**Kick-off: tape-guided tugger AGV with a parts cart**

A copier assembly shop still walks its parts to the line. It wants a small driverless tugger that follows floor tape and pulls one low cart. We plan 60 trains a year.

**The job**
- Carry 135 kg of parts in racks, with the weight over the cart's middle. Rack footprint is up to 700 x 1,350 mm.
- Run at 35 m/min or more, for 6 hours on a charge, at 0 to 40 °C, indoors and dry.
- Floors slope up to 1 in 100, and one wheel may stand 5 mm off level.
- The route has 90° bends of 700 mm radius and one U-turn of 1,400 mm radius.
- Loaded and at full speed, stop within 0.7 m of detecting a person. EN ISO 3691-4 applies.

**What it must fit**
- Magnetic tape 50 mm wide and RFID station tags, both already laid.
- The shop's 24 V chargers.
- Racks of 28 mm pipe, which the shop's own people clamp to the cart.
- A tugger bay 700 mm long, 600 mm wide and 700 mm high.
- Cart at most 1,000 x 1,700 mm without its coupling to the tugger, with its loading level under 160 mm.

**Handling**
- The empty train weighs at most 100 kg, so that one person can push it clear.
- The cart uncouples by hand, without tools.
- One fitter can change the battery at the vehicle.

**Money and making**
- Works cost: 6,500 euros a train, bought parts included.
- We are a small sheet-metal and machining shop. Tooling for the whole product may cost 5,000 euros, and two fitters do all the assembly.

---

**What the loaded train asks of the floor**

The pieces of the empty train add up to about 89 kg, so I size the drive for 225 kg with the load. Starting at 0.2 m/s² up 1 in 100, with 2% rolling drag, takes 225 x (0.2 + 9.81 x 0.03) = 111 N. The drive wheels carry an estimated 343 N at rest and 298 N while starting. That asks a friction of 111/298 = 0.37, so grip is the scarce thing, not motor power.

**Steering without a steering motor**

Two driven wheels fixed to the body would be simplest. In a bend, though, the cart can pull sideways with 154 x 0.494 = 76 N at the hitch. With that hitch 145 mm behind the driven axle, the wheels would have to fight 11 N m by pulling unequally. At a friction of 0.4 they have 298 x 0.4 = 119 N of grip while starting, and towing can take 111 N of it, so little is left for steering. A steered drive wheel avoids this but needs a steering motor, reducer and drive of their own kind. The cost aim favours two like gear motors on one two-channel driver.

I choose a two-wheel module that swivels under the nose and steers by its wheels' speed difference. Two fixed, free rear wheels take the cart's side pull. Turning the module's tyres on the spot takes about 0.4 x 343 x 0.01 = 1.4 N m. The axle trails the pivot by 25 mm, so the module follows when the tugger is pushed nose first.

**Two motors in a 220 mm track**

Each gear motor is 126 mm long, and the motor plates stand 120 mm apart. The motors can't lie end to end, so one lies ahead of the axle and one behind. Each drives its wheel through a 27-tooth pinion and a 45-tooth gear, module 2, in case-hardened 16MnCr5. With the 18:1 gearhead that makes 30:1.

A wheel needs 111 x 0.0625/2 = 3.5 N m and gets 0.32 x 30 x 0.85 = 8.2 N m. At 3,000 rpm the 125 mm tyres run 39 m/min.

The aluminium axle block rocks 4.1° each way on a fore-and-aft pin, so both tyres stay down. Two springs of 9.5 N/mm, pressed 12 mm, bear 228 N. They sit on 16 mm hardened posts with 10 mm of travel each way.

**A hollow pivot**

At a friction of 0.7 the tyres pull 240 N, 206 mm below the middle of the lower pivot bearing: 49 N m. The kingpin is 30 mm outside and 24 mm inside, so that moment alone gives 49,000/1,565 = 31 MPa. It loads the two 6006 bearings, 26 mm apart, with about 1.9 and 2.1 kN. The bore lets the module's three cables through. A urethane-sleeved pin meets a lug at 90° each way.

**A low hitch and a hinged drawbar**

The hitch sits 55 mm above the floor, and the pull line rises to the cart. Each newton of pull then takes (55 - 15)/177 = 0.23 N off the drive wheels. At 200 mm high it would take more than a newton.

A 16 mm pin with a spring clip couples by hand. It must hold the motors' peak pull, 2 x 16.4/0.0625 = 525 N. The drawbar, welded from 30 mm square tube, swings on the cart's front pipe in two acetal bushes, so slope changes don't bend it. If someone treads on it, a rubber-shod foot 12 mm above the floor meets the ground.

**A cart of the shop's own pipe**

A welded frame would be stiffer, but racks clamp straight onto 28 mm pipe, and bought joints need no welding. Two swivel castors in front and two fixed ones behind make the cart track; 75 mm wheels keep it low.

The two middle pipes have no castors under them. With 135 kg spread along one of them, the moment is 1,325 x 1.5/8 = 248 N m. A 2 mm wall gives 250 MPa, so they are S355. The four outer pipes have the same wall and steel: with 135 kg at mid-length of one on each side, each bears 662 x 1.256/4 = 208 N m between its castors, and a 1 mm wall would see 376 MPa. The cross pipes have 1 mm walls in S235 and see about 175 MPa.

**Batteries behind, under the controls**

Six hours at a budgeted 90 W is 540 Wh. Two 12 V, 33 Ah lead-acid batteries hold 792 Wh, or about 630 Wh at 0 °C. Lithium would save mass, but the 100 kg limit doesn't need it and the cost aim speaks against it.

The module's swing fills the nose, so the batteries stand in the cabinet and slide out at the back as one pack. The price is grip: they stand nearly over the rear axle, and only (127 - 103.5)/177 = 13% of their weight reaches the drive wheels. The electrics lie on a shelf above, and most controls are on a hinged lid.

**Stopping before a foot**

A laser scanner and an infrared sensor start a controlled stop at 0.6 m/s², still steering along the tape. That takes 0.65²/(2 x 0.6) + 0.15 x 0.65 = 0.45 m. Down the slope it asks 225 x (0.6 + 0.098) = 157 N, a friction of 0.46 on the wheels' resting load. Spring brakes back it up with 192 N, which asks 0.56 on the same load.

The emergency button and the bumper's sensing edge cut the drive at once. The bumper is bolted to the frame and stands 1 mm clear of the shell, so a knock bypasses the thin sheet. Two ball castors catch the nose in a hard stop.

**Making sixty a year**

Moulded covers would use up the tooling money, so the shell is 1.5 mm DC01 and the frame mostly 5 mm S235, laser cut, folded and welded. That asks for straight bends and plain holes. The shell's wrap is punched instead, for its louvres, and rolled at both corners of the nose.

Hubs, kingpin, housing and axles are turned; the axle block and motor plates are milled from aluminium plate. Gear cases, cable horn and panel cover are nylon powder prints. One tyre mould serves all four wheels, as their hubs are alike. Motors, driver, sensors, switchgear, batteries, castors and pipe joints are catalogue parts.

**Cables that turn with the module**

The two motor cables and the guide sensor's cable have plugs at both ends. They come up the kingpin into an open-backed horn that turns with it, then hang in a free loop of about 420 mm. The loop takes the steering by bending, to about 51 mm radius at the stops. The other sensors' leads run through clips and grommets.

**Assembly and service**

The module is built on the bench and bolted under the deck with four screws. Encoder, cables, rear wheels and hitch follow, then the shell comes down over the frame. The wired shelf, lid and battery pack go in last. To change the pack, a fitter removes four door screws, pulls one plug and slides it out.

**Check against the brief**

The model that follows doesn't have the safety scanner and the reserve battery named here yet, and isn't released without them.

- Load, 135 kg over the middle: met at 250 MPa in S355, if it is spread along one middle pipe or stands at mid-length on both, or on one outer pipe at each side. A middle pipe carrying it all sags about 20 mm. All of it at mid-length of a single pipe would bend the pipe for good. All of it on the outer pipes of one side would put at least 135 x 0.93/2 = 63 kg on each of two castors made for 60 kg. Both loads lie off the cart's middle, and the operating instructions must forbid them.
- Rack footprint: met; the pipes' centres span 800 x 1,500 mm, with 1,376 mm of the middle pipes free between their end joints.
- Speed: met on straights, 39 m/min. Bends are taken at 0.25 m/s, or 15 m/min: missed there. With slowing down and speeding up at 0.2 m/s², that costs about 4 s in a 90° bend and 12 s in the U-turn: can the shop accept it?
- Six hours: to be tested. The rated 792 Wh covers 540 Wh, but a six-hour discharge at 0 °C leaves little or no reserve. The real draw and an aged pack's capacity have to be worked out before release, and the batteries enlarged if they fall short. Running at 40 °C is also to be tested.
- Slope: to be tested; it needs a friction of 0.37 to start and 0.46 to stop, or 0.56 for the spring brakes' full force.
- 5 mm unevenness: met for the tugger, whose rocker allows 15 mm across the track. The cart has no such joint and must give by twisting: to be tested.
- 90° bends: met; the hitch needs at most about 94° of its 100°, which is 90° plus asin(145/1,968) = 4° as the tugger's tail swings out. U-turn: to be tested.
- Stop within 0.7 m: 0.45 m by calculation and an estimated 0.57 m if the ramp fails; to be tested.
- EN ISO 3691-4: missed by the scanner, the rest to be tested. It has a single output for each field, and one that sticks could let the train hit someone. A safety laser scanner with paired outputs, at the standard's performance level d, must replace it; its place, response time and price have to be worked out.
- Tape and rack pipe: met by a 165 mm guide sensor and 28 mm pipe. Tags and chargers: to be tested; the reader must suit the tags already laid, and the chargers must suit lead-acid batteries and take the keyed socket's plug.
- Tugger bay: met at 579 x 507 x 630 mm, with hitch, bumper and antenna.
- Cart: met at 850 x 1,533 mm without the drawbar. Pipe tops are at 131 mm, and the highest screw heads at 138 mm.
- Mass: met, about 89 kg by the pieces, which leaves 11 kg for the safety scanner and a reserve battery. Pushing it clear needs a live battery, since the brakes lift electrically: missed with a flat pack. A small reserve battery must feed the brake release; its size and wiring have to be worked out.
- Uncoupling and battery change: met, by a pin with a clip and a pack with 21 kg of batteries.
- Works cost and tooling: not costed. Folded sheet, lead-acid batteries, catalogue parts, no steering motor and a single tyre mould serve them. The safety scanner, likely one of the dearest parts, could overrun the works cost, so it must be priced first. Whether two fitters can assemble 60 trains a year isn't shown: the hours for each train have to be worked out.

design.py (build123d, millimetres) builds the pieces and their assembly, and ends with product, the parts list, where each made piece names the folder of its shop programs. Its other words: bodies: what moves as one, the first standing still; joins: how the copies of a body hold; joints: a tree, each at 0 in the pose drawn; holds_by: the pair that keeps a setting, or hand, or load; stops: copies that meet at the end of a range; couples: gears, screws, belts and cables; rolls: how it runs on the floor; springs: their two ends; cables: drawn only; order: each copy with the way it comes from, and how far; show: about six seconds of the product at work; along: threaded on before the wire is fixed; carries: the load of its use; yearly: how many are made in a year; spec: the ratings, loads, sizes and flows of such a product; drives: what moves each axis; tools: tool points with their payload; tolerances: datums, sizes and fits that matter, by piece. Part 1 of 4:

FILE: design.py
"""Tape-guided tugger AGV with its pipe-frame cart. It drives toward -y; +x is its own left; the origin lies on the floor under the cabinet's front face."""
import math

from build123d import *


# ---- Shell
HALF = 210  # half the body's width
DEPTH = 210  # of the cabinet
HEIGHT = 600
NOSE = 250  # ahead of the cabinet
NOSE_R = 110
NOSE_Z = 290
SKIRT_Z = 25
SKIN = 1.5
LID_T = 2.5
RIM_Z = HEIGHT - LID_T
RETURN = 20  # rear flanges of the wrap
LIP = 10  # top flanges under the lid
WELD_GAP = 0.15
EDGE = 0.3  # the cut edges of the large panels are broken by brushing
ARCH_R = 68
LOUVRE_L, LOUVRE_W, LOUVRE_H = 100, 12, 5
LOUVRE_Y, LOUVRE_Z, LOUVRE_PITCH, LOUVRES = 105, 275, 22, 12
WINDOW_W, WINDOW_H, WINDOW_Z = 88, 45, 161
PANE_T = 3
STUD_X = 57  # flush clinch studs of the window
OBSTACLE_RISE, OBSTACLE_SCREWS = 33, (50, 0)  # the sensor behind the window
DOOR_W, DOOR_Z0, DOOR_Z1, DOOR_LAP = 300, 219, 440, 20  # battery opening
DOOR_SCREWS = [(x, z) for x in (-161, 161) for z in (245, 410)]
HITCH_NOTCH = (92, 131)  # width and top of the opening round the hitch
SOCKET_X, SOCKET_Z, SWITCH_Z = 160, 525, 480  # charge socket and main switch
TOW_Z = 560  # the brake release, on the other side, under the thumb of a hand on the corner
TAB_LEG, TAB_W, TAB_T, TAB_HOLE = 30, 40, 2, 18  # angles welded inside the shell
FOOT_TABS, NOSE_TAB, SHELF_TABS = (70, 140), -90, (30, 180)
TAB_X = HALF - SKIN - TAB_HOLE
CARD, CARD_AT = (130, 125), (15, 488)
FILM, FILM_AT = (220, 160), (5, 484)
FOIL = 0.5
ANTENNA_Y, ANTENNA_Z, ANTENNA_L, ANTENNA_HOLE = 33, 475, 155, 12.2

# ---- Bumper
RAIL_HALF, RAIL_FRONT, RAIL_R, RAIL_END = 220, 254, 112, 125
RAIL_T = 3
BUMPER_Z0, BUMPER_Z1, BUMPER_PROUD = 24, 60, 32
BUMPER_Z = (BUMPER_Z0 + BUMPER_Z1) / 2
EDGE_CAP_L, EDGE_CAP_WALL, EDGE_CAP_SCREWS = 14, 1.5, (5, 14)
LEDGE_T, LEDGE_CLEAR = 4, 166  # its inner edge clears the drive module's swing
LEDGE_Z, SHELL_GAP = BUMPER_Z1 - LEDGE_T, 1  # the shell stands clear of the bumper, so that a knock goes to the frame
RIB, RIB_T, RIB_L, RIB_Y = 30, 3, 230, -244  # an angle on the ledge
STRUT_FOOT, STRUT_BOLTS, STRUT_Z = (-200, -155), (-158, -78), 198
SKID_AT, SKID_BALL, SKID_CUP, SKID_H, SKID_LIP, SKID_STEM, SKID_JAM = (135, -212), 30, 45, 37, 26.8, 25, 6.8  # ball castors under the ledge catch the nose
BUMPER_LEAD_X, BUMPER_LEAD_Y, LEDGE_HOLE = -88, -231, 12

# ---- Lid
HINGE_X, HINGE_L, HINGE_LEAF, HINGE_T = 148, 38, 25, 4
HINGE_OUT = 3  # of its pin, ahead of and above the lid's edge
HINGE_PITCH, HINGE_HOLE = 22, 18.5
HINGE_Z = HEIGHT + HINGE_OUT - HINGE_HOLE  # of the screws in the front panel
HINGE_PLATE, HINGE_EDGE = (90, 45, 4), 9  # welded behind each hinge
LID_OPEN = 100
LID_GRIP = (100, 15)  # a lip at the back, to lift it by
PANEL_AT = (25, 110)  # touch panel and its cover
PANEL_CUT, PANEL_SCREWS = (172, 127), (150, 137)
COVER = (208, 178, 13)
COVER_FOOT, COVER_OVERHANG, COVER_WALL = 7, 2.5, 2
MAGNETS = (184, 160)
CONTROL_HOLE = 22.3
BUTTON_COLLAR, BUTTON_BEZEL = (30, 6), (27, 11)  # diameter and height
BUTTON_CAP, BUTTON_SEAT = 22, 8
STOP_AT, KEY_AT, RED_AT, GREEN_AT = (-156, 98), (-145, 48), (168, 138), (168, 52)

# ---- Scanner
SCANNER_Y, SCANNER_W, SCANNER_BASE, SCANNER_H = -224, 50, 36, 78
SCANNER_SCREWS = (36, 28)
SCANNER_LAMP, SCANNER_DISPLAY = (12, 6, 12), (32, 14, 25)  # width, height, and place above the deck
SCANNER_LEAD = -12  # its cable leaves ahead of its middle

# ---- Frame
FRAME_T = 5
FRAME_Z = 220  # top of the deck
FRAME_FRONT, FRAME_BACK, FRAME_LOW = -185, 204, 40
DECK_FLANGE, WALL_FLANGE = 28, 32
CHEEK_X, CHEEK_NOSE = 158, 29  # its outer face, and its depth over the turret's swing
PIVOT_Y, TRAIL = -75, 25  # the drive axle trails the pivot, so that the module follows a push like a castor
DRIVE_Y = PIVOT_Y + TRAIL
HITCH_Y, HITCH_Z = 272, 55  # low, so that the pull leaves the weight on the drive wheels
HITCH_BOLTS, HITCH_BOLT_Z = (56, 28), 100
READER, READER_Y, READER_SCREWS = (50, 64, 20), 160, (30, 21)  # its screws' spacing, and their place behind its middle
READER_WAY, READER_HOLE = (-174, 105), 20

# ---- Wheels
WHEEL_D, WHEEL_W = 125, 40
AXLE_Z = WHEEL_D / 2
REAR_Y, REAR_X = 127, 171  # rear axle; inner face of the rear wheels
DRIVE_X = 90  # inner face of the drive wheels
RIM_D, RIM_GROOVE = 110, (104, 15, 10)  # the tyre keys into a groove
RIM_POCKETS, POCKET_D, POCKET_DEEP = 6, 8, 5  # and into pockets in the groove's floor
REGISTER_D, GEAR_SEAT, GEAR_BOLTS, SEAL_D = 55, -5, 68, 95
INNER_BEARING, OUTER_BEARING, BEARING_W = -4, 21, 12  # 6004, along the hub
WHEEL_END = OUTER_BEARING + BEARING_W
JOURNAL_D, AXLE_TAP = 19.99, 17
HUB_OUTSIDE = [(REGISTER_D - 1, -10), (REGISTER_D, -9.5), (REGISTER_D, GEAR_SEAT), (82, GEAR_SEAT), (82, -4), (SEAL_D - 1, -4), (SEAL_D, -3.5), (SEAL_D, 0), (RIM_D - 1, 0), (RIM_D, 0.5),
               (RIM_D, WHEEL_W - 0.5), (RIM_D - 1, WHEEL_W)]
HUB_BORE = [(43, -10), (41.98, -9.5), (41.98, WHEEL_END), (36, WHEEL_END)]
HUB_DISH = [(36, 36), (90, 36), (98, WHEEL_W)]
HUB_GROOVE = (44.5, INNER_BEARING - 1.85, 1.85)  # DIN 472, 42 mm
STUB_HEX, STUB_COLLAR = 27, REAR_X + INNER_BEARING - CHEEK_X
STUB_JOURNAL = [(STUB_HEX, 4), (26, 4.5), (26, STUB_COLLAR), (JOURNAL_D, STUB_COLLAR), (JOURNAL_D, STUB_COLLAR + 35.2), (18, STUB_COLLAR + 36.2)]
STUB_THREAD = [(13, -27), (16, -25.5), (16, -3.5), (13, -3.5), (13, -1), (16, -1), (16, 0)]

# ---- Drive module
MODULE, GEAR_TEETH, PINION_TEETH, BACKLASH = 2, 45, 27, 0.1
GEAR_W, PINION_W, GEAR_SINK = 12, 13, (10, 5.5)
CENTRES = MODULE * (GEAR_TEETH + PINION_TEETH) / 2
GEARHEAD = 18
MOTOR_TORQUE, MOTOR_RPM = 0.32, 3000
RATIO = GEARHEAD * GEAR_TEETH / PINION_TEETH
MOTOR_W, MOTOR_L, MOTOR_RISE, MOTOR_BOLTS, MOTOR_PILOT = 80, 126, 13, 66.5, 34
MOTOR_SINK = (11, 6.5)
MOTOR_SOCKET, PLUG_OUTLET = (20, -92), (26, 28.5)  # across and along the motor; reach and height of its angled plug's outlet
BLOCK_X, BLOCK_Y, BLOCK_Z0, BLOCK_Z1 = 60, 15, 32, 113
BLOCK_BOLTS, AXLE_PIN = 20, 6  # above and below the axle; through it
BLOCK_R, PLATE_R, MILLED_EDGE = 2, 4, 0.4  # corners of block and motor plates, and the chamfer round their faces
PLATE_T, PLATE_LOW, PLATE_TOP, PLATE_FROM, PLATE_TO = 10, 28, 118, -20, 114
GEAR_X = DRIVE_X + GEAR_SEAT - GEAR_W
PINION_X = GEAR_X - 1
SHAFT_D = 15
CASE_SCREWS, CASE_EAR = [(62, 46), (108, 13)], 4
CASE_WALL, CASE_GAP, CASE_TOP = 1.7, 1.3, DRIVE_X - BLOCK_X - 0.6
AXLE_HALF = DRIVE_X + WHEEL_END - 0.8
ROCKER_Z, LUG_Y, LUG_T, BUSH_D = 100, 18.4, 8, 18
CARRIER_Z, CARRIER_T, CARRIER = 123, 8, [(70, 20), (26, 54)]
CARRIER_TOP = CARRIER_Z + CARRIER_T
ROCK = round(math.degrees(math.asin((CARRIER_Z - ROCKER_Z) / math.hypot(BLOCK_X + PLATE_T, PLATE_TOP - ROCKER_Z)) - math.atan2(PLATE_TOP - ROCKER_Z, BLOCK_X + PLATE_T)), 1)
ROCKER_HALF = LUG_Y + LUG_T
ROCKER_PIN = [(15, -ROCKER_HALF - 2.5), (16, -ROCKER_HALF - 2), (16, -ROCKER_HALF), (11.97, -ROCKER_HALF), (11.97, ROCKER_HALF + 3), (11, ROCKER_HALF + 3.5)]
ROCKER_GROOVE = (11.5, ROCKER_HALF + 0.5, 1.1)  # DIN 471, 12 mm
POST_AT, TRAVEL = (87, -80), 10  # the other post stands opposite; both reach down beside the wheels
SPRING_WIRE, SPRING_D, SPRING_COILS, SPRING_L, SPRING_FREE = 3.2, 35, 3.5, 40, 52
TURRET_Z, TURRET_T, TURRET_ARM = CARRIER_TOP + SPRING_L, 12, 36
TURRET_TOP = TURRET_Z + TURRET_T
POST_D, POST_COLLAR, POST_END = 15.95, (28, 7), 40
POST_BUSH_D, POST_BUSH_L, BUSH_FLANGE = 22, 25, 3
POST_L = TURRET_Z - POST_END
POST_TUBE_D, POST_TUBE_Z = 28, POST_END + TRAVEL + BUSH_FLANGE
POST_TUBE_L = CARRIER_TOP - POST_TUBE_Z
SLEEVE_D, SLEEVE_BORE, SLEEVE_L = 22, 15.5, SPRING_L - POST_COLLAR[1] - BUSH_FLANGE - TRAVEL
STOP_R, STOP_BORE, STOP_HEAD, STOP_SINK, STOP_LUG = 73, 8.5, (20, 6), (13.5, 8), (30, 27, 8)
STOP_TURN = 125  # the stop pin stands on the turret's rear arm
SWING = 90
KINGPIN_BOLTS, KINGPIN_BORE, KINGPIN_FLANGE, KINGPIN_SINK = 50, 24, 8, (11, 7)
LOW_BEARING, HIGH_BEARING, PIVOT_BEARING_W = 16, 42, 13  # 6006, above the turret plate
PIVOT_END = HIGH_BEARING + PIVOT_BEARING_W
KINGPIN_SPIGOT = [(28.6, -6), (29.97, -5.3), (29.97, 0), (63, 0), (64, 0.5)]
KINGPIN_TOP, ENCODER_SEAT, KINGPIN_SLOT = 72, 27.98, (6, 3)
KINGPIN_SHANK = [(64, KINGPIN_FLANGE - 0.5), (63, KINGPIN_FLANGE), (36, KINGPIN_FLANGE), (36, LOW_BEARING), (30.01, LOW_BEARING), (30.01, 58.8), (ENCODER_SEAT, 59.8), (ENCODER_SEAT, KINGPIN_TOP - 0.5), (27, KINGPIN_TOP)]
KINGPIN_WAY = [(KINGPIN_BORE + 0.6, -6), (KINGPIN_BORE, -5.7), (KINGPIN_BORE, KINGPIN_TOP - 0.5), (KINGPIN_BORE + 1, KINGPIN_TOP)]
HORN_D, HORN_BORE, HORN_SLOT, HORN_HEAD = KINGPIN_BORE - 0.4, 20, 9, 5
HORN_TOP, HORN_TURN, HORN_REACH, HORN_INSERT = KINGPIN_TOP + HORN_HEAD, -50, 31, (6, 10)
HORN_R, HORN_BACK = 25, 4  # the cables' bend over it, and their place behind its axis
KINGPIN_GROOVE = (28.6, PIVOT_END + 0.1, 1.6)  # DIN 471, 30 mm
HOUSING_SEAT = FRAME_Z - FRAME_T - TURRET_TOP
HOUSING_TOP, HOUSING_FLANGE, HOUSING_BOLTS, ENCODER_BOLTS = PIVOT_END + 3, 8, 84, 61.5
ENCODER_H, ENCODER_RISE, TETHER_T, SET_SCREW_Z = 10, 2, 0.4, 11.8
HOUSING_LOW = [(67, 10), (68, 10.5), (68, HOUSING_SEAT - HOUSING_FLANGE), (99, HOUSING_SEAT - HOUSING_FLANGE), (100, HOUSING_SEAT - HOUSING_FLANGE + 0.5)]
HOUSING_HIGH = [(100, HOUSING_SEAT - 0.5), (99, HOUSING_SEAT), (68, HOUSING_SEAT), (68, HOUSING_TOP - 1), (66, HOUSING_TOP)]
HOUSING_BORE = [(56, 10), (54.98, 10.5), (54.98, PIVOT_END), (48, PIVOT_END), (48, HOUSING_TOP)]
HOUSING_GROOVE = (58, LOW_BEARING - 2.15, 2.15)  # DIN 472, 55 mm
GUIDE = (165, 25, 25)  # the magnetic sensor bar
GUIDE_Y, GUIDE_Z, GUIDE_SCREWS, GUIDE_T = -125, 30, 80, 4
GUIDE_ROOT, GUIDE_LEAD = [(-18, -43), (18, -43)], 7

# ---- Batteries and electrics
BATTERY = (130, 195, 170)
BATTERY_X, BATTERY_Y, BATTERY_Z = 71.5, 103.5, FRAME_Z + SKIN
BATTERY_TOP = BATTERY_Z + BATTERY[2]
TERMINAL_X, TERMINAL_Y = 43, 80
TRAY_RIM, TRAY_PLAY, ROD_Y, ROD_L = 25, 0.8, (90, 150), 190
TRAY_HALF, TRAY_DEPTH = BATTERY_X + BATTERY[0] / 2 + TRAY_PLAY + SKIN, BATTERY[1] / 2 + TRAY_PLAY + SKIN
PACK_GUIDE, PACK_BUFFERS = 8, [(-120, 233), (120, 233)]
PACK_TOP = BATTERY_TOP + TAB_T
PACK_SOCKET, PACK_SOCKET_AT, PACK_STUDS = (35, 48, 16), (75, 124), (19, 0)
SHELF_Z = 445
SHELF_TOP = SHELF_Z + SKIN
SHELF_WAYS, SHELF_HOLE = [(-175, 105), (172, 105)], 44
BOARD, BOARD_AT, BOARD_SCREWS, STANDOFF = (140, 100, 1.6), (-80, 110), (130, 90), 8
BOARD_Z, BOARD_R, BOARD_HOLE = SHELF_Z + STANDOFF, 3, 3.2
HEADERS = {"guide": (-58, -35), "encoder": (-58, -21), "fields": (-58, -2), "reader": (-58, 21), "radio": (-30, -42), "panel": (0, -42), "buttons": (25, -42),
           "driver": (60, -25), "safety": (60, -5), "supply": (60, 25), "sounder": (-30, 42)}
DRIVER, DRIVER_AT, DRIVER_SCREWS = (120, 66, 32), (70, 55), (110, 50)
DRIVER_PLUG, DRIVER_SOCKETS, PLUG_NOSE = (16, 11, 16), [(32, 17), (32, -10)], 8  # the plug passes the kingpin beside the other two cables
CONVERTER, CONVERTER_AT, CONVERTER_SCREWS = (90, 28, 22), (-60, 179), (80, 0)
RADIO, RADIO_AT, RADIO_SCREWS = (76, 30, 20), (-95, 38), (66, 0)
SOUNDER_AT, SOUNDER_SCREWS = (-140, 178), (40, 0)
DIN_AT, DIN_L, DIN_SCREWS = (72, 145), 148, (120, 0)
DIN_TOP = SHELF_TOP + 7.5
DIN_GEAR = {"safety": (22.5, 45, 90), "brake": (52.5, 12.5, 75), "contactor": (82.5, 45, 75), "fuse": (118, 24, 65), "ground": (137, 12, 50)}  # place, width, height
DIN_SHOULDER = 42
FUSE, FUSE_AT, FUSE_SCREWS = (70, 24, 16), (0, BATTERY_Y - TERMINAL_Y), (58, 0)  # on the pack, between the front poles
MOTOR_LEAD, SENSOR_LEAD = 8, 5.5
CLIP_BORE, CLIP_W, CLIP_T, CLIP_LINER, CLIP_REACH, CLIP_LEG = 15, 12, 0.8, 1.5, 14.5, 1.8
LEAD_RISE = CLIP_T + CLIP_LINER + CLIP_BORE / 2
MOTOR_LAY, SENSOR_LAY = 0.2, -5.25  # above a clip's middle: the three cables touch one another, and each presses 0.5 into the liner
CLIP_POST, CLIP_POST_STUD = TURRET_TOP + HORN_TOP - FRAME_Z, 8
LOOP_END, LOOP_END_TURN, DECK_CLIP = (20, -25), 15, (162, 35)  # the module's cables hang in a loop in the nose, from the horn's clip to a clip on a post
LOOP_OUT, LOOP_CORNERS, LOOP_IN = 88, [(12, -227), (-79, -198), (-87, -107)], 51
CLAMP_WAY = (11, 9.5)  # the opening of a cable clamp, 2 above its base
NOSE_CLAMP, WALL_CLAMPS, WALL_RUN = (-88, 240), (-110, 10), 268
DECK_CLAMP, STRUT_CLAMP, GUIDE_CLAMP, LID_CLAMP = (-163, -15), (-140, 135), 105, (70, 24)

# ---- Hitch and drawbar
HITCH_T, JAW_GAP, HITCH_SWING = 6, 14, 100  # enough for a U-turn of R1200
EYE_T, EYE_D, JAW_HOLE = 6, 17, 17
JAW_Z = HITCH_Z - EYE_T / 2  # the eye lies on the lower jaw
JAW_TOP = JAW_Z + JAW_GAP + HITCH_T
HITCH_REACH = HITCH_Y - FRAME_BACK - HITCH_T
CLIP_Z, CLIP_HOLE = -JAW_GAP - 2 * HITCH_T - 3, 3.7
HITCH_PIN = [(13, CLIP_Z - 9), (15.9, CLIP_Z - 6.5), (15.9, 0), (25, 0), (26, 0.5), (26, 12), (22, 14)]
TUBE, TUBE_WALL, PLUG_GRIP = 30, 2, 0.08
EYE_NECK = 38
TONGUE_FROM = HITCH_Y + EYE_NECK + EYE_T
SHOE_Z, SHOE_H, SHOE_WALL = 12, 17, 2  # a rubber shoe on the drawbar's foot
FOOT_Z = SHOE_Z + SHOE_WALL
BAR_Y, BAR_Z, ARM_X = 785, 140, 185
BAR_L, HANGER_Z0, HANGER_Z1 = 2 * ARM_X + TUBE, 72, 163
SADDLE_SCREWS, CLAMP_GAP, NUT_HOLE, NUT_HEAD = 52, 0.2, 9, 1.5  # on rivet nuts
BAR_BUSH_D, BAR_BUSH_BORE, BAR_BUSH_FLANGE = 32, 28.6, (38, 3.6)  # the drawbar swings up and down on the cart's front pipe

# ---- Cart
PIPE_D, PIPE_WALL, PIPE_Z = 28, 1, 117
LONG_WALL = 2  # of the six pipes that carry the racks
PIPES_X = (-400, -305, -145, 145, 305, 400)
CART_FRONT, CART_BACK = 880, 2380
JOINT_W, JOINT_BRANCH, JOINT_BOLT, PIPE_GAP = 42, 62, 19.5, 28
LONG_L, CROSS_L = CART_BACK - CART_FRONT - 2 * PIPE_GAP, 2 * PIPES_X[-1] + JOINT_W
TWIN = PIPES_X[-1] - PIPES_X[-2]
CASTOR_X = PIPES_X[-1] - TWIN / 2
SWIVEL_Y, FIXED_Y = CART_FRONT + 104, CART_BACK - 140
CASTOR_D, CASTOR_W, CASTOR_H, CASTOR_TRAIL, CASTOR_T = 75, 25, 100, 30, 2.5
CASTOR_PLATE, CASTOR_BOLTS = (77, 67), (61.5, 51.5)
STRAP_T, STRAP_W = 3, 18
RIVET_HOLE, LOCK_HOLES = 4.1, [y - CART_FRONT - PIPE_GAP for y in (SWIVEL_Y, FIXED_Y)]
CASTOR_SPACER = (12, 9, PIPE_D - 0.2)
HANGER_Y = CART_FRONT - BAR_BUSH_D / 2 - TUBE / 2
SADDLE_RISE = BAR_BUSH_D - NUT_HEAD - CLAMP_GAP
FRONT_HOLE, FRONT_HOLES = 10, [CROSS_L / 2 + s * CASTOR_X for s in (-1, 1)]
ARM_L = HANGER_Y - BAR_Y - TUBE
TONGUE_RUN, TONGUE_RISE, VENT_D = BAR_Y - TUBE / 2 - TONGUE_FROM, BAR_Z - HITCH_Z, 4
TONGUE_L, TONGUE_SLOPE = math.hypot(TONGUE_RUN, TONGUE_RISE), math.degrees(math.atan2(TONGUE_RISE, TONGUE_RUN))

BASE = (Align.CENTER, Align.CENTER, Align.MIN)
HANG = (Align.CENTER, Align.CENTER, Align.MAX)
UP, DOWN, LEFT, RIGHT, AHEAD, BACK = (0, 0, 1), (0, 0, -1), (1, 0, 0), (-1, 0, 0), (0, -1, 0), (0, 1, 0)
SIDES = (1, -1)
PITCH = {3: 0.5, 4: 0.7, 5: 0.8, 6: 1, 8: 1.25, 16: 2}
CLEAR = {3: 3.4, 4: 4.5, 5: 5.5, 6: 6.6, 8: 9}
CLINCH_HOLE = {4: 5.4, 5: 6.4}


# ---- Helpers
def aim(at, z, x=None):
    """The place at a point whose z looks along z."""
    return Location(Plane(at, x_dir=x or ((0, 1, 0) if abs(z[0]) > 0.9 else (1, 0, 0)), z_dir=z))


def grid(size, at=(0, 0)):
    """The corners of a rectangle, or the ends of a line."""
    return sorted({(at[0] + i * size[0] / 2, at[1] + j * size[1] / 2) for i in SIDES for j in SIDES})


def ring_of(d, count=4, start=45):
    return [(d / 2 * math.cos(a), d / 2 * math.sin(a)) for a in (math.radians(start + 360 * k / count) for k in range(count))]


def holes(d, length, places):
    """Cuts holes that run from each place along its z."""
    with Locations(*places):
        Cylinder(d / 2, length, align=BASE, mode=Mode.SUBTRACT)


def blind_holes(d, full, places):
    """Tapped blind holes: the thread, the core drilled three pitches deeper, and the drill's point."""
    core = d - PITCH[d]
    holes(d, full, places)
    holes(core, full + 3 * PITCH[d], places)
    with Locations(*[p * Pos(0, 0, full + 3 * PITCH[d]) for p in places]):
        Cone(core / 2, 0, 0.3 * core, align=BASE, mode=Mode.SUBTRACT)


def outline(points, radius=0, plane=Plane.XY):
    """A polygon; a point's third number, or else radius, rounds its corner."""
    with BuildSketch() as shape:
        with BuildLine():
            Polyline(*[p[:2] for p in points], close=True)
        make_face()
        for x, y, *own in points:
            if r := own[0] if own else radius:
                fillet(shape.vertices().sort_by_distance((x, y, 0))[0], r)
    return plane * shape.sketch


def bent(points, t, radii, plane=Plane.XY):
    """The section of a sheet with square bends: points lie on one face, the metal to their left; radii are inside."""
    ways = [(Vector(*b) - Vector(*a)).normalized() for a, b in zip(points, points[1:])]
    lefts = [Vector(-w.Y, w.X) * t for w in ways]
    near, far = [(*points[0], 0)], [(points[0][0] + lefts[0].X, points[0][1] + lefts[0].Y, 0)]
    for k, r in enumerate(radii):
        corner, inward = Vector(*points[k + 1]) + lefts[k] + lefts[k + 1], ways[k].cross(ways[k + 1]).Z > 0
        near.append((*points[k + 1], r + t * inward))
        far.append((corner.X, corner.Y, r + t * (not inward)))
    near.append((*points[-1], 0))
    far.append((points[-1][0] + lefts[-1].X, points[-1][1] + lefts[-1].Y, 0))
    return outline(near + far[::-1], plane=plane)


def break_edges(sheet, t, size):
    """Chamfers both sides of a sheet's outline and openings; size 0 leaves it as cut. Round holes stay square, for their clinch nuts and studs."""
    across = lambda edge: edge.geom_type == GeomType.LINE and abs(edge.length - t) < 1e-4
    cut = sheet.faces().filter_by(lambda face: any(map(across, face.edges())) and face.area < t * face.outer_wire().length / 2)
    if size:
        chamfer(cut.edges().filter_by(lambda edge: not across(edge) and not edge.is_closed), size)


def section(points):
    """The half section of a round piece, from (diameter, z) points."""
    return outline([(d / 2, z) for d, z in points], plane=Plane.XZ)


def groove(size, other):
    """Cuts a circlip groove (floor diameter, z, width) from the diameter other."""
    floor, z, width = size
    revolve(section([(floor, z), (other, z), (other, z + width), (floor, z + width)]), Axis.Z, mode=Mode.SUBTRACT)


def keyed(w, l):
    """The outline of a plug's nose; one corner is cut off, so that it goes in one way only."""
    return outline([(-w / 2, -l / 2), (w / 2, -l / 2), (w / 2, l / 2 - 3), (w / 2 - 3, l / 2), (-w / 2, l / 2)])


def teeth(count):
    """The outline of an involute spur gear of 20 degrees, with a tooth on +x."""
    pitch = MODULE * count / 2
    base, tip, root = pitch * math.cos(math.radians(20)), pitch + MODULE, pitch - 1.25 * MODULE
    involute = lambda r: math.tan(math.acos(base / r)) - math.acos(base / r)
    half = lambda r: (math.pi * MODULE / 2 - BACKLASH) / (2 * pitch) + involute(pitch) - involute(max(r, base))
    start = max(base, root)
    radii = [start + (tip - start) * (k / 5) ** 1.5 for k in range(6)]
    at = lambda r, a: (r * math.cos(a), r * math.sin(a))
    with BuildSketch() as gear:
        with BuildLine():
            for k in range(count):
                a, step = 2 * math.pi * k / count, 2 * math.pi / count
                for side in SIDES:
                    Spline(*[at(r, a + side * half(r)) for r in radii])
                    if root < start:
                        Line(at(root, a + side * half(root)), at(start, a + side * half(root)))
                ThreePointArc(at(tip, a - half(tip)), at(tip, a), at(tip, a + half(tip)))
                ThreePointArc(at(root, a + half(root)), at(root, a + step / 2), at(root, a + step - half(root)))
        make_face()
    return gear.sketch


# ---- Shell
def wrap_blank(edge=0):
    """Both sides and the nose in one sheet, before its louvres are formed."""
    with BuildPart() as wrap:
        path = [(RETURN - HALF, DEPTH), (-HALF, DEPTH), (-HALF, -NOSE), (HALF, -NOSE), (HALF, DEPTH), (HALF - RETURN, DEPTH)]
        extrude(bent(path, SKIN, [SKIN, NOSE_R - SKIN, NOSE_R - SKIN, SKIN], Plane.XY.offset(SKIRT_Z)), RIM_Z - SKIRT_Z, dir=UP)
        with BuildSketch(Plane.YZ):
            with Locations((0, NOSE_Z)):
                Rectangle(2 * NOSE, HEIGHT, align=(Align.MAX, Align.MIN))
            with Locations((SHELL_GAP - RAIL_END, BUMPER_Z1 + SHELL_GAP)):
                Rectangle(NOSE, BUMPER_Z1, align=(Align.MAX, Align.MAX))
            with Locations((REAR_Y, AXLE_Z)):  # wheel arches
                Circle(ARCH_R)
                Rectangle(2 * ARCH_R, AXLE_Z, align=(Align.CENTER, Align.MAX))
        extrude(amount=2 * HALF, both=True, mode=Mode.SUBTRACT)
        with Locations((0, -NOSE, WINDOW_Z)):
            Box(WINDOW_W, 4 * SKIN, WINDOW_H, mode=Mode.SUBTRACT)
        holes(4, SKIN, [aim((s * STUD_X, -NOSE, WINDOW_Z), BACK) for s in SIDES])
        holes(ANTENNA_HOLE, SKIN, [aim((-HALF, ANTENNA_Y, ANTENNA_Z), LEFT)])
        break_edges(wrap, SKIN, edge)
    return wrap.part


def louvre_hood(edge=0):
    """The outside of one louvre, on z = 0 and open toward -y."""
    l, w, h = LOUVRE_L / 2, LOUVRE_W / 2, LOUVRE_H
    with BuildPart() as hood:
        extrude(outline([(-w, 0), (w, 0), (-w, h)], plane=Plane.YZ), l, both=True)
        extrude(outline([(-l, 0), (l, 0), (l - h, h), (h - l, h)], plane=Plane.XZ), w, both=True, mode=Mode.INTERSECT)
        if edge:
            chamfer(hood.faces().sort_by(Axis.Y)[0].edges().sort_by(Axis.Z)[1:], edge)
    return hood.part


def make_shell_wrap():
    places = [aim((s * HALF, LOUVRE_Y, LOUVRE_Z + k * LOUVRE_PITCH), (s, 0, 0), (0, s, 0)) for s in SIDES for k in range(LOUVRES)]
    blank, hood, hollow = wrap_blank(EDGE), louvre_hood(EDGE), louvre_hood()
    with BuildPart() as wrap:
        add(blank)
        with Locations(*places):
            add(hood)
        with Locations(*[p * Pos(0, 0, -SKIN) for p in places]):
            add(hollow, mode=Mode.SUBTRACT)
    return wrap.part


def make_front_panel(edge=EDGE):
    """The cabinet's face and the deck of the nose."""
    half, front = HALF - SKIN - WELD_GAP, -NOSE + SKIN + WELD_GAP
    r = NOSE_R - SKIN - WELD_GAP
    with BuildPart() as panel:
        extrude(bent([(LIP, RIM_Z), (0, RIM_Z), (0, NOSE_Z), (-NOSE, NOSE_Z)], SKIN, [SKIN, SKIN], Plane.YZ), HALF, both=True)
        extrude(outline([(-half, front, r), (half, front, r), (half, DEPTH), (-half, DEPTH)]), HEIGHT, dir=UP, mode=Mode.INTERSECT)
        holes(CLEAR[4], SKIN, [aim((x, 0, HINGE_Z), BACK) for x in HINGE_SCREWS_X])
        holes(CLEAR[3], SKIN, [aim((x, y, NOSE_Z), DOWN) for x, y in grid(SCANNER_SCREWS, (0, SCANNER_Y))])
        holes(14, SKIN, [aim((0, SCANNER_Y + SCANNER_LEAD, NOSE_Z), DOWN)])
        break_edges(panel, SKIN, edge)
    return panel.part


def make_rear_panel(edge=EDGE):
    with BuildPart() as panel:
        extrude(bent([(DEPTH, SKIRT_Z), (DEPTH, RIM_Z), (DEPTH - LIP, RIM_Z)], SKIN, [SKIN], Plane.YZ), HALF - RETURN - WELD_GAP, both=True)
        with BuildSketch(Plane.XZ.offset(-DEPTH)):
            with Locations((0, (DOOR_Z0 + DOOR_Z1) / 2)):
                RectangleRounded(DOOR_W, DOOR_Z1 - DOOR_Z0, 5)
            RectangleRounded(HITCH_NOTCH[0], 2 * HITCH_NOTCH[1], 5)
            with Locations(*DOOR_SCREWS):
                Circle(CLINCH_HOLE[5] / 2)
            with Locations((SOCKET_X, SOCKET_Z), (SOCKET_X, SWITCH_Z), (-SOCKET_X, TOW_Z)):
                Circle(CONTROL_HOLE / 2)
        extrude(amount=SKIN, mode=Mode.SUBTRACT)
        break_edges(panel, SKIN, edge)
    return panel.part


def make_battery_door(edge=EDGE):
    with BuildPart() as door:
        with BuildSketch():
            with Locations((0, (DOOR_Z0 + DOOR_Z1) / 2)):
                RectangleRounded(DOOR_W + 2 * DOOR_LAP + 4, DOOR_Z1 - DOOR_Z0 + DOOR_LAP, 6)
                with GridLocations(90, 24, 2, 4):  # the batteries breathe here
                    SlotOverall(70, 5, mode=Mode.SUBTRACT)
            with Locations(*DOOR_SCREWS):
                Circle(CLEAR[6] / 2, mode=Mode.SUBTRACT)
        extrude(amount=SKIN)
        break_edges(door, SKIN, edge)
    return door.part


def make_shell_tab():
    with BuildPart() as tab:
        extrude(bent([(0, TAB_LEG), (0, 0), (TAB_LEG, 0)], TAB_T, [TAB_T], Plane.XZ), TAB_W / 2, both=True)
        holes(CLINCH_HOLE[5], TAB_T, [Pos(TAB_HOLE, 0)])
    return tab.part


HINGE_SCREWS_X = [s * HINGE_X + k * HINGE_PITCH / 2 for s in SIDES for k in SIDES]


def make_hinge_plate():
    """Takes a hinge's screws, and spreads its moment over the front panel."""
    with BuildPart() as plate:
        with BuildSketch():
            with Locations((0, HINGE_EDGE - HINGE_PLATE[1] / 2)):
                RectangleRounded(*HINGE_PLATE[:2], 5)
        extrude(amount=HINGE_PLATE[2])
        holes(4, HINGE_PLATE[2], [Pos(p) for p in grid((HINGE_PITCH, 0))])
    return plate.part


def make_lid(edge=EDGE):
    with BuildPart() as lid:
        with BuildSketch():
            with Locations((0, DEPTH / 2)):
                RectangleRounded(2 * HALF, DEPTH, 3)
            with Locations((PANEL_AT[0], DEPTH)):
                RectangleRounded(LID_GRIP[0], 2 * LID_GRIP[1], 8)
            with Locations(PANEL_AT):
                RectangleRounded(*PANEL_CUT, 2, mode=Mode.SUBTRACT)
            with Locations(*grid(PANEL_SCREWS, PANEL_AT)):
                Circle(CLEAR[3] / 2, mode=Mode.SUBTRACT)
            with Locations(STOP_AT, KEY_AT, RED_AT, GREEN_AT):
                Circle(CONTROL_HOLE / 2, mode=Mode.SUBTRACT)
            with Locations(*[(x, HINGE_HOLE - HINGE_OUT) for x in HINGE_SCREWS_X]):
                Circle(CLINCH_HOLE[4] / 2, mode=Mode.SUBTRACT)
        extrude(amount=LID_T)
        break_edges(lid, LID_T, edge)
    return lid.part


def make_panel_cover():
    """Lifts off the touch panel; four magnets hold it to the lid."""
    w, l, h = COVER
    foot = (w - 2 * COVER_OVERHANG, l - 2 * COVER_OVERHANG)
    with BuildPart() as cover:
        with BuildSketch():
            RectangleRounded(w, l, 5)
        extrude(amount=h)
        fillet(cover.edges().group_by(Axis.Z)[-1], 2)
        with BuildSketch():  # its foot stands back under the top
            Rectangle(w, l)
            RectangleRounded(*foot, 4, mode=Mode.SUBTRACT)
        extrude(amount=COVER_FOOT, mode=Mode.SUBTRACT)
        with BuildSketch(Plane.XY.offset(h)):
            RectangleRounded(w - 28, l - 28, 4)
        extrude(amount=-0.8, mode=Mode.SUBTRACT)
        with BuildSketch():
            RectangleRounded(foot[0] - 2 * COVER_WALL, foot[1] - 2 * COVER_WALL, 2)
            with Locations(*grid((MAGNETS[0] + 6, MAGNETS[1] + 3))):
                Rectangle(18, 14, mode=Mode.SUBTRACT)
        extrude(amount=h - 3.5, mode=Mode.SUBTRACT)
        holes(6.3, 3, [Pos(p) for p in grid(MAGNETS)])
    return cover.part


def foil(size):
    with BuildPart() as sheet:
        with BuildSketch():
            RectangleRounded(*size, 2)
        extrude(amount=FOIL)
    return sheet.part


def make_number_card():
    return foil(CARD)


def make_card_film():
    return foil(FILM)


def make_window_pane():
    with BuildPart() as pane:
        with BuildSketch():
            RectangleRounded(2 * STUD_X + 22, WINDOW_H + 16, 4)
            with Locations((-STUD_X, 0), (STUD_X, 0)):
                Circle(2.5, mode=Mode.SUBTRACT)
        extrude(amount=PANE_T)
    return pane.part


def make_obstacle_bracket():
    with BuildPart() as bracket:
        path = [(-STUD_X - 10, 0), (-41, 0), (-41, OBSTACLE_RISE), (41, OBSTACLE_RISE), (41, 0), (STUD_X + 10, 0)]
        extrude(bent(path, SKIN, [SKIN] * 4, Plane.XZ), 15, both=True)
        holes(CLEAR[4], SKIN, [Pos(s * STUD_X, 0) for s in SIDES] + [Pos(*p, OBSTACLE_RISE) for p in grid(OBSTACLE_SCREWS)])
    return bracket.part


# ---- Bumper
BUMPER_SCREWS = [aim((x, -RAIL_FRONT, BUMPER_Z), AHEAD) for x in (-70, 0, 70)] + [aim((s * RAIL_HALF, -RAIL_END - 9, BUMPER_Z), (s, 0, 0)) for s in SIDES]
SKIDS = [(s * SKID_AT[0], SKID_AT[1]) for s in SIDES]
STRUT_SCREWS = [(y, STRUT_Z) for y in STRUT_BOLTS]


def make_bumper_ledge(edge=EDGE):
    with BuildPart() as ledge:
        extrude(outline([(-RAIL_HALF, -RAIL_END), (-RAIL_HALF, -RAIL_FRONT, RAIL_R), (RAIL_HALF, -RAIL_FRONT, RAIL_R), (RAIL_HALF, -RAIL_END)]), LEDGE_T, dir=UP)
        holes(2 * LEDGE_CLEAR, LEDGE_T, [Pos(0, PIVOT_Y)])
        holes(CLEAR[8], LEDGE_T, [Pos(p) for p in SKIDS])
        holes(LEDGE_HOLE, LEDGE_T, [Pos(BUMPER_LEAD_X, BUMPER_LEAD_Y)])
        break_edges(ledge, LEDGE_T, edge)
    return ledge.part


def make_bumper_rib():
    """Stiffens the narrow middle of the ledge; its free leg lies above the guide sensor."""
    with BuildPart() as rib:
        extrude(outline([(0, 0), (RIB, 0), (RIB, RIB_T), (RIB_T, RIB_T), (RIB_T, RIB), (0, RIB)]), RIB_L, dir=UP)
    return rib.part


def make_bumper_strut():
    """Leads a knock on the bumper into a cheek of the frame."""
    (toe, heel), (front, back) = STRUT_FOOT, STRUT_BOLTS
    with BuildPart() as strut:
        extrude(outline([(toe, BUMPER_Z1), (heel, BUMPER_Z1), (back + 14, STRUT_Z - 9, 10), (back + 14, STRUT_Z + 12, 8), (front - 12, STRUT_Z + 12, 8)]), FRAME_T, dir=UP)
        holes(CLEAR[8], FRAME_T, [Pos(p) for p in STRUT_SCREWS])
    return strut.part


def make_bumper_rail(edge=EDGE):
    with BuildPart() as rail:
        path = [(-RAIL_HALF, -RAIL_END), (-RAIL_HALF, -RAIL_FRONT), (RAIL_HALF, -RAIL_FRONT), (RAIL_HALF, -RAIL_END)]
        extrude(bent(path, RAIL_T, [RAIL_R - RAIL_T] * 2, Plane.XY.offset(BUMPER_Z0)), LEDGE_Z - BUMPER_Z0, dir=UP)
        holes(CLEAR[6], 2 * RAIL_T, [p * Pos(0, 0, -1.5 * RAIL_T) for p in BUMPER_SCREWS])
        holes(10, RAIL_T, [aim((BUMPER_LEAD_X, -RAIL_FRONT, BUMPER_Z), BACK)])
        break_edges(rail, RAIL_T, edge)
    return rail.part


def edge_profile(inset, back=0, plane=Plane.XY):
    """The safety edge's section, from its back along +x."""
    half, front = (BUMPER_Z1 - BUMPER_Z0) / 2 - inset, BUMPER_PROUD - inset
    return outline([(back, -half), (front, -half, half - 3), (front, half, half - 3), (back, half)], plane=plane)


def make_edge_cap():
    """Covers an end of the safety edge, which comes along -z."""
    side = (BUMPER_Z1 - BUMPER_Z0) / 2 + EDGE_CAP_WALL
    with BuildPart() as cap:
        extrude(edge_profile(-EDGE_CAP_WALL, plane=Plane.XY.offset(EDGE_CAP_WALL)), EDGE_CAP_L + EDGE_CAP_WALL, dir=DOWN)
        extrude(edge_profile(0), EDGE_CAP_L, dir=DOWN, mode=Mode.SUBTRACT)
        with Locations(*[aim((x, s * side, -EDGE_CAP_L / 2), (0, s, 0)) for x in EDGE_CAP_SCREWS for s in SIDES]):
            Cone(2.8, 2, 1.2, align=BASE)
            with Locations((0, 0, 1.2)):
                Box(2.6, 0.7, 0.8, align=HANG, mode=Mode.SUBTRACT)
                Box(0.7, 2.6, 0.8, align=HANG, mode=Mode.SUBTRACT)
    return cap.part


def make_safety_edge():
    """A hollow rubber profile with a contact strip, on a carrier with tapped holes."""
    with BuildPart() as edge:
        for mode, wall in ((Mode.ADD, 0), (Mode.SUBTRACT, 3)):
            start = -RAIL_END - wall
            with BuildLine(Plane.XY.offset(BUMPER_Z)) as path:
                FilletPolyline((-RAIL_HALF, start), (-RAIL_HALF, -RAIL_FRONT), (RAIL_HALF, -RAIL_FRONT), (RAIL_HALF, start), radius=RAIL_R)
            sweep(edge_profile(wall, 4 * wall, Plane((-RAIL_HALF, start, BUMPER_Z), x_dir=RIGHT, z_dir=BACK)), path.line, mode=mode)
        holes(5, 9, BUMPER_SCREWS)
        with Locations(aim((BUMPER_LEAD_X, -RAIL_FRONT, BUMPER_Z), BACK)):  # its lead's boot
            Cylinder(3.5, 6, align=BASE)
    return edge.part


# ---- Frame
HOUSING_SCREWS = [(x, PIVOT_Y + y) for x, y in ring_of(HOUSING_BOLTS)]
SHELL_SCREWS = [(s * TAB_X, y) for s in SIDES for y in FOOT_TABS]
NOSE_SCREWS = [(s * TAB_X, NOSE_TAB) for s in SIDES]
CLIP_SCREW = (DECK_CLIP[0] + CLIP_REACH, DECK_CLIP[1])
CLIP_POST_AT = tuple(at + off for at, off in zip(LOOP_END, ring_of(2 * CLIP_REACH, 1, LOOP_END_TURN + 90)[0]))
TAG_SCREWS = grid((READER_SCREWS[0], 0), (0, READER_SCREWS[1]))


def make_frame_deck():
    with BuildPart() as deck:
        extrude(bent([(FRAME_BACK + 2, FRAME_Z), (FRAME_FRONT, FRAME_Z), (FRAME_FRONT, FRAME_Z - DECK_FLANGE)], FRAME_T, [FRAME_T], Plane.YZ), HALF, both=True)
        left = [(CHEEK_X + 7, FRAME_FRONT - 1), (CHEEK_X + 7, NOSE_TAB - 50, 10), (HALF - 7, NOSE_TAB - 25, 10), (HALF - 7, 165, 10), (CHEEK_X + 7, FRAME_BACK + 2, 10)]
        extrude(outline(left + [(-x, *rest) for x, *rest in left[::-1]]), FRAME_Z, dir=UP, mode=Mode.INTERSECT)
        with BuildSketch(Plane.XY.offset(FRAME_Z)):
            with Locations((0, PIVOT_Y)):
                Circle(34.2)
            with Locations(*[(s * (BATTERY_X - 4), BATTERY_Y + 4) for s in SIDES]):
                RectangleRounded(108, 150, 15)
            with Locations(READER_WAY):
                Circle(READER_HOLE / 2)
            with Locations(*SHELL_SCREWS, CLIP_POST_AT):
                Circle(2.5)
            with Locations(CLIP_SCREW):
                Circle(CLEAR[5] / 2)
            with Locations(*HOUSING_SCREWS, *NOSE_SCREWS):
                Circle(CLEAR[6] / 2)
        extrude(amount=-FRAME_T, mode=Mode.SUBTRACT)
    return deck.part


def make_frame_cheek():
    """Carries a rear wheel; its front is cut away for the drive module's swing."""
    top, front = FRAME_Z - FRAME_T, FRAME_FRONT + 12
    with BuildPart() as cheek:
        extrude(outline([(front, top), (front, top - CHEEK_NOSE, 5), (-25, top - CHEEK_NOSE, 30), (REAR_Y - 35, FRAME_LOW, 20), (FRAME_BACK, FRAME_LOW), (FRAME_BACK, top)]), FRAME_T, dir=UP)
        extrude(outline([(15, top - 35), (REAR_Y - 42, 92), (FRAME_BACK - 22, 92), (FRAME_BACK - 22, top - 35)], 12), FRAME_T, dir=UP, mode=Mode.SUBTRACT)
        holes(CLEAR[8], FRAME_T, [Pos(p) for p in STRUT_SCREWS])
        holes(16, FRAME_T, [Pos(REAR_Y, AXLE_Z)])
    return cheek.part


def make_frame_wall(edge=EDGE):
    """Closes the frame at the back and carries the hitch; its folded foot takes the pull to the cheeks."""
    with BuildPart() as wall:
        path = [(FRAME_BACK - WALL_FLANGE, FRAME_LOW), (FRAME_BACK, FRAME_LOW), (FRAME_BACK, FRAME_Z - FRAME_T)]
        extrude(bent(path, FRAME_T, [FRAME_T], Plane.YZ), CHEEK_X - FRAME_T, both=True)
        with BuildSketch(Plane.XZ.offset(-FRAME_BACK)):
            with Locations((-92, 133), (92, 133)):
                RectangleRounded(94, 126, 15)
            with Locations(*grid(HITCH_BOLTS, (0, HITCH_BOLT_Z))):
                Circle(CLEAR[8] / 2)
        extrude(amount=FRAME_T, mode=Mode.SUBTRACT)
        holes(CLEAR[4], FRAME_T, [Pos(x, READER_Y + y, FRAME_LOW) for x, y in TAG_SCREWS])
        break_edges(wall, FRAME_T, edge)
    return wall.part


def make_stop_lug():
    """Hangs under the deck, and ends the module's swing."""
    w, h, t = STOP_LUG
    with BuildPart() as lug:
        extrude(outline([(-w / 2, 0), (w / 2, 0), (w / 2, h, 4), (-w / 2, h, 4)]), t, dir=UP)
    return lug.part


def make_pack_guide():
    """Lies on the deck; leads the battery pack in, and stops it."""
    side, front, back = TRAY_HALF + TRAY_PLAY, BATTERY_Y - TRAY_DEPTH, FRAME_BACK - 6
    with BuildPart() as guide:
        extrude(outline([(side - 30, front), (side - 30, front - PACK_GUIDE), (side + PACK_GUIDE, front - PACK_GUIDE, 3), (side + PACK_GUIDE, back), (side + 4, back), (side, back - 15), (side, front)]), PACK_GUIDE, dir=UP)
    return guide.part


def make_battery_tray():
    """Both batteries are clamped and wired in it on the bench, and slide in as one pack."""
    front, back = BATTERY_Y - TRAY_DEPTH, BATTERY_Y + TRAY_DEPTH
    with BuildPart() as tray:
        extrude(bent([(-TRAY_HALF, TRAY_RIM), (-TRAY_HALF, 0), (TRAY_HALF, 0), (TRAY_HALF, TRAY_RIM)], SKIN, [SKIN] * 2, Plane.XZ.offset(-BATTERY_Y)), TRAY_DEPTH - 8, both=True)
        extrude(bent([(front, TRAY_RIM), (front, 0), (back, 0), (back, TRAY_RIM)], SKIN, [SKIN] * 2, Plane.YZ), TRAY_HALF - 8, both=True)
        with BuildSketch():
            with Locations(*grid((2 * BATTERY_X, 0), (0, BATTERY_Y))):
                RectangleRounded(84, 140, 15)
        extrude(amount=SKIN, mode=Mode.SUBTRACT)
        holes(8, SKIN, [Pos(0, y) for y in ROD_Y])
    return tray.part


FUSE_STUDS, SOCKET_STUDS = grid(FUSE_SCREWS, FUSE_AT), grid(PACK_STUDS, PACK_SOCKET_AT)


def make_battery_clamp():
    """Holds the batteries down and carries their fuse and socket; the pack is pulled out by its rear flange."""
    front, back, half = BATTERY_Y - BATTERY[1] / 2 + 2, BATTERY_Y + BATTERY[1] / 2 - 3, 50
    with BuildPart() as clamp:
        extrude(bent([(front, 0), (back, 0), (back, 40)], TAB_T, [TAB_T], Plane.YZ), half, both=True)
        with BuildSketch():
            with Locations((PACK_SOCKET_AT[0] - 10, PACK_SOCKET_AT[1])):
                RectangleRounded(PACK_SOCKET[0] + 24, PACK_SOCKET[1] + 4, 4)
        extrude(amount=TAB_T)
        with BuildSketch(Plane.XZ.offset(-back)):
            with Locations((0, 20)):
                SlotOverall(80, 22)
        extrude(amount=TAB_T, mode=Mode.SUBTRACT)
        holes(CLEAR[8], TAB_T, [Pos(0, y) for y in ROD_Y])
        holes(4, TAB_T, [Pos(p) for p in FUSE_STUDS])
        holes(3, TAB_T, [Pos(p) for p in SOCKET_STUDS])
    return clamp.part


SHELF_SCREWS = [(s * TAB_X, y) for s in SIDES for y in SHELF_TABS]
GEAR_SCREWS = grid(DRIVER_SCREWS, DRIVER_AT) + grid(RADIO_SCREWS, RADIO_AT) + grid(SOUNDER_SCREWS, SOUNDER_AT) + grid(CONVERTER_SCREWS, CONVERTER_AT) + grid(DIN_SCREWS, DIN_AT)


def make_electrics_shelf():
    with BuildPart() as shelf:
        extrude(bent([(LIP + 4, 12), (LIP + 4, 0), (DEPTH - LIP - 4, 0), (DEPTH - LIP - 4, 12)], SKIN, [SKIN] * 2, Plane.YZ), HALF - 7, both=True)
        holes(CLEAR[6], SKIN, [Pos(p) for p in SHELF_SCREWS])
        holes(CLINCH_HOLE[4], SKIN, [Pos(p) for p in GEAR_SCREWS])
        holes(12, SKIN, [Pos(p) for p in SHELL_SCREWS])  # a long driver reaches the shell's screws
        holes(4.2, SKIN, [Pos(p) for p in grid(BOARD_SCREWS, BOARD_AT)])
        holes(SHELF_HOLE, SKIN, [Pos(p) for p in SHELF_WAYS])
    return shelf.part


def make_control_board():
    with BuildPart() as board:
        with BuildSketch():
            RectangleRounded(*BOARD[:2], BOARD_R)
            with Locations(*grid(BOARD_SCREWS)):
                Circle(BOARD_HOLE / 2, mode=Mode.SUBTRACT)
        extrude(amount=BOARD[2])
    return board.part


# ---- Wheels
POCKETS = [aim((x, y, WHEEL_W / 2), (-x, -y, 0), UP) for x, y in ring_of(RIM_GROOVE[0], RIM_POCKETS, 0)]


def rim_pockets():
    """Drilled pockets in the floor of the rim's groove."""
    with BuildPart() as pocket:
        revolve(section([(0, -1), (POCKET_D, -1), (POCKET_D, POCKET_DEEP), (0, POCKET_DEEP + 0.3 * POCKET_D)]), Axis.Z)
    return [p * pocket.part for p in POCKETS]

def make_wheel_hub():
    pockets = rim_pockets()
    with BuildPart() as hub:
        revolve(section(HUB_OUTSIDE + (HUB_BORE + HUB_DISH)[::-1]), Axis.Z)
        groove(HUB_GROOVE, 40)
        groove(RIM_GROOVE, RIM_D + 2)
        add(pockets, mode=Mode.SUBTRACT)
        blind_holes(5, 12, [Pos(x, y, GEAR_SEAT) for x, y in ring_of(GEAR_BOLTS)])
    return hub.part


def make_tyre():
    """Vulcanised onto the blasted, primed rim. Its rib holds it sideways, and its pegs carry the torque."""
    (floor, z, width), pegs = RIM_GROOVE, rim_pockets()
    with BuildPart() as tyre:
        revolve(outline([(RIM_D / 2, 0.5), (WHEEL_D / 2, 0.5, 3), (WHEEL_D / 2, WHEEL_W - 0.5, 3), (RIM_D / 2, WHEEL_W - 0.5)], plane=Plane.XZ), Axis.Z)
        revolve(section([(floor, z), (RIM_D, z), (RIM_D, z + width), (floor, z + width)]), Axis.Z)
        add(pegs)
    return tyre.part


def sleeve_section(bore, d, length):
    """Outside and bore of a spacer with broken edges."""
    return [(d - 0.6, 0), (d, 0.3), (d, length - 0.3), (d - 0.6, length)], [(bore + 1, 0), (bore, 0.5), (bore, length - 0.5), (bore + 1, length)]


BEARING_SPACER = sleeve_section(20.2, 26, OUTER_BEARING - INNER_BEARING - BEARING_W)
AXLE_SPACER = sleeve_section(20.2, 26, DRIVE_X + INNER_BEARING - BLOCK_X - PLATE_T)
PIVOT_SPACER = sleeve_section(30.2, 36, HIGH_BEARING - LOW_BEARING - PIVOT_BEARING_W)
AXLE_WASHER = sleeve_section(8.5, 26, 3)


def spacer(outside, bore):
    with BuildPart() as ring:
        revolve(section(outside + bore[::-1]), Axis.Z)
    return ring.part


def make_bearing_spacer():
    return spacer(*BEARING_SPACER)


def make_axle_spacer():
    return spacer(*AXLE_SPACER)


def make_pivot_spacer():
    return spacer(*PIVOT_SPACER)


def make_axle_washer():
    return spacer(*AXLE_WASHER)


def make_stub_axle():
    with BuildPart() as stub:
        points = STUB_THREAD + [(2 * STUB_HEX, 0), (2 * STUB_HEX, 4)] + STUB_JOURNAL
        revolve(section([(0, points[0][1])] + points + [(0, points[-1][1])]), Axis.Z)
        with BuildSketch():
            RegularPolygon(STUB_HEX / 2, 6, major_radius=False)
        extrude(amount=100, both=True, mode=Mode.INTERSECT)
        blind_holes(8, AXLE_TAP, [aim((0, 0, points[-1][1]), DOWN)])
    return stub.part


# ---- Drive module
DRIVE_AXLE = [(18, -AXLE_HALF), (JOURNAL_D, 1 - AXLE_HALF), (JOURNAL_D, AXLE_HALF - 1), (18, AXLE_HALF)]
GRIND = 0.12  # stock a side on the kingpin's seat, and on the posts and in the gears' bores until they are hardened
GEAR_BORE = [(REGISTER_D + 1, 0), (REGISTER_D + 0.02, 0.5), (REGISTER_D + 0.02, GEAR_W - 0.5), (REGISTER_D + 1, GEAR_W)]
PINION_BORE = [(SHAFT_D + 1, 0), (SHAFT_D, 0.5), (SHAFT_D, PINION_W - 0.5), (SHAFT_D + 1, PINION_W)]
KEYWAY = (5, SHAFT_D / 2 + 2.3)  # DIN 6885: width, and its floor from the axis
MOTOR_SCREWS = grid((MOTOR_BOLTS, MOTOR_BOLTS), (CENTRES, MOTOR_RISE))
BLOCK_SCREWS = grid((0, 2 * BLOCK_BOLTS))
PLATE_OUTLINE = [(PLATE_FROM, PLATE_LOW - AXLE_Z), (PLATE_TO, PLATE_LOW - AXLE_Z), (PLATE_TO, PLATE_TOP - AXLE_Z), (PLATE_FROM, PLATE_TOP - AXLE_Z)]
POSTS = [(s * POST_AT[0], s * POST_AT[1]) for s in SIDES]
TURRET_POSTS = [(x, y + TRAIL) for x, y in POSTS]
STOP_AT_TURRET = ring_of(2 * STOP_R, 1, STOP_TURN)[0]


def make_drive_axle():
    """It locates both motor plates; a cross pin keeps it from turning and sliding."""
    with BuildPart() as axle:
        revolve(section([(0, -AXLE_HALF)] + DRIVE_AXLE + [(0, AXLE_HALF)]), Axis.Z)
        blind_holes(8, AXLE_TAP, [aim((0, 0, s * AXLE_HALF), (0, 0, -s)) for s in SIDES])
        holes(AXLE_PIN + 0.2, 2 * BLOCK_Y, [aim((-BLOCK_Y, 0, 0), LEFT)])
    return axle.part


def make_wheel_gear():
    with BuildPart() as gear:
        extrude(teeth(GEAR_TEETH), GEAR_W, dir=UP)
        revolve(section([(0, 0)] + GEAR_BORE + [(0, GEAR_W)]), Axis.Z, mode=Mode.SUBTRACT)
        holes(CLEAR[5], GEAR_W, [Pos(p) for p in ring_of(GEAR_BOLTS)])
        holes(*GEAR_SINK, [Pos(p) for p in ring_of(GEAR_BOLTS)])
    return gear.part


def make_pinion():
    with BuildPart() as pinion:
        extrude(teeth(PINION_TEETH), PINION_W, dir=UP)
        revolve(section([(0, 0)] + PINION_BORE + [(0, PINION_W)]), Axis.Z, mode=Mode.SUBTRACT)
        Box(KEYWAY[1], KEYWAY[0], PINION_W, align=(Align.MIN, Align.CENTER, Align.MIN), mode=Mode.SUBTRACT)
    return pinion.part


def block_outline():
    return outline([(-BLOCK_X, BLOCK_Z0 - AXLE_Z), (BLOCK_X, BLOCK_Z0 - AXLE_Z), (BLOCK_X, BLOCK_Z1 - AXLE_Z), (-BLOCK_X, BLOCK_Z1 - AXLE_Z)], BLOCK_R, Plane.XZ)


def make_axle_block():
    """Carries the axle along x and rocks about y; its origin lies on the axle."""
    with BuildPart() as block:
        extrude(block_outline(), BLOCK_Y, both=True)
        chamfer(block.faces().filter_by(Axis.Y).edges(), MILLED_EDGE)
        holes(20, 2 * BLOCK_X, [aim((-BLOCK_X, 0, 0), LEFT)])
        holes(BUSH_D, 2 * BLOCK_Y, [aim((0, -BLOCK_Y, ROCKER_Z - AXLE_Z), BACK)])
        chamfer(block.edges().filter_by(GeomType.CIRCLE).filter_by(lambda e: e.radius > 8), 0.5)
        holes(AXLE_PIN, 2 * BLOCK_Y, [aim((0, -BLOCK_Y, 0), BACK)])
        blind_holes(8, AXLE_TAP, [aim((s * BLOCK_X, 0, z), (-s, 0, 0)) for s in SIDES for _, z in BLOCK_SCREWS])
    return block.part


def make_motor_plate():
    """Holds the axle and one gear motor at the gears' centre distance; its origin lies on the axle."""
    with BuildPart() as plate:
        extrude(outline(PLATE_OUTLINE, PLATE_R), PLATE_T, dir=UP)
        chamfer(plate.faces().filter_by(Axis.Z).edges(), MILLED_EDGE)
        holes(20, PLATE_T, [Pos(0, 0)])
        holes(MOTOR_PILOT, PLATE_T, [Pos(CENTRES, 0)])
        chamfer(plate.edges().filter_by(GeomType.CIRCLE).filter_by(lambda e: e.radius > 8), 0.5)
        holes(CLEAR[8], PLATE_T, [Pos(p) for p in BLOCK_SCREWS])
        holes(CLEAR[6], PLATE_T, [Pos(p) for p in MOTOR_SCREWS])
        holes(*MOTOR_SINK, [aim((*p, PLATE_T), DOWN) for p in MOTOR_SCREWS])
        holes(4, PLATE_T, [Pos(p) for p in CASE_SCREWS])
    return plate.part


def round_gears(gap):
    """The outline that passes gear and pinion at this gap."""
    large, small = (MODULE * (count + 2) / 2 + gap for count in (GEAR_TEETH, PINION_TEETH))
    lean = math.asin((large - small) / CENTRES)
    flank = [(x + r * math.sin(lean), r * math.cos(lean)) for x, r in ((0, large), (CENTRES, small))]
    with BuildSketch() as shape:
        Circle(large)
        with Locations((CENTRES, 0)):
            Circle(small)
        Polygon(*[(x, -y) for x, y in flank], *flank[::-1], align=None)
    return shape.sketch
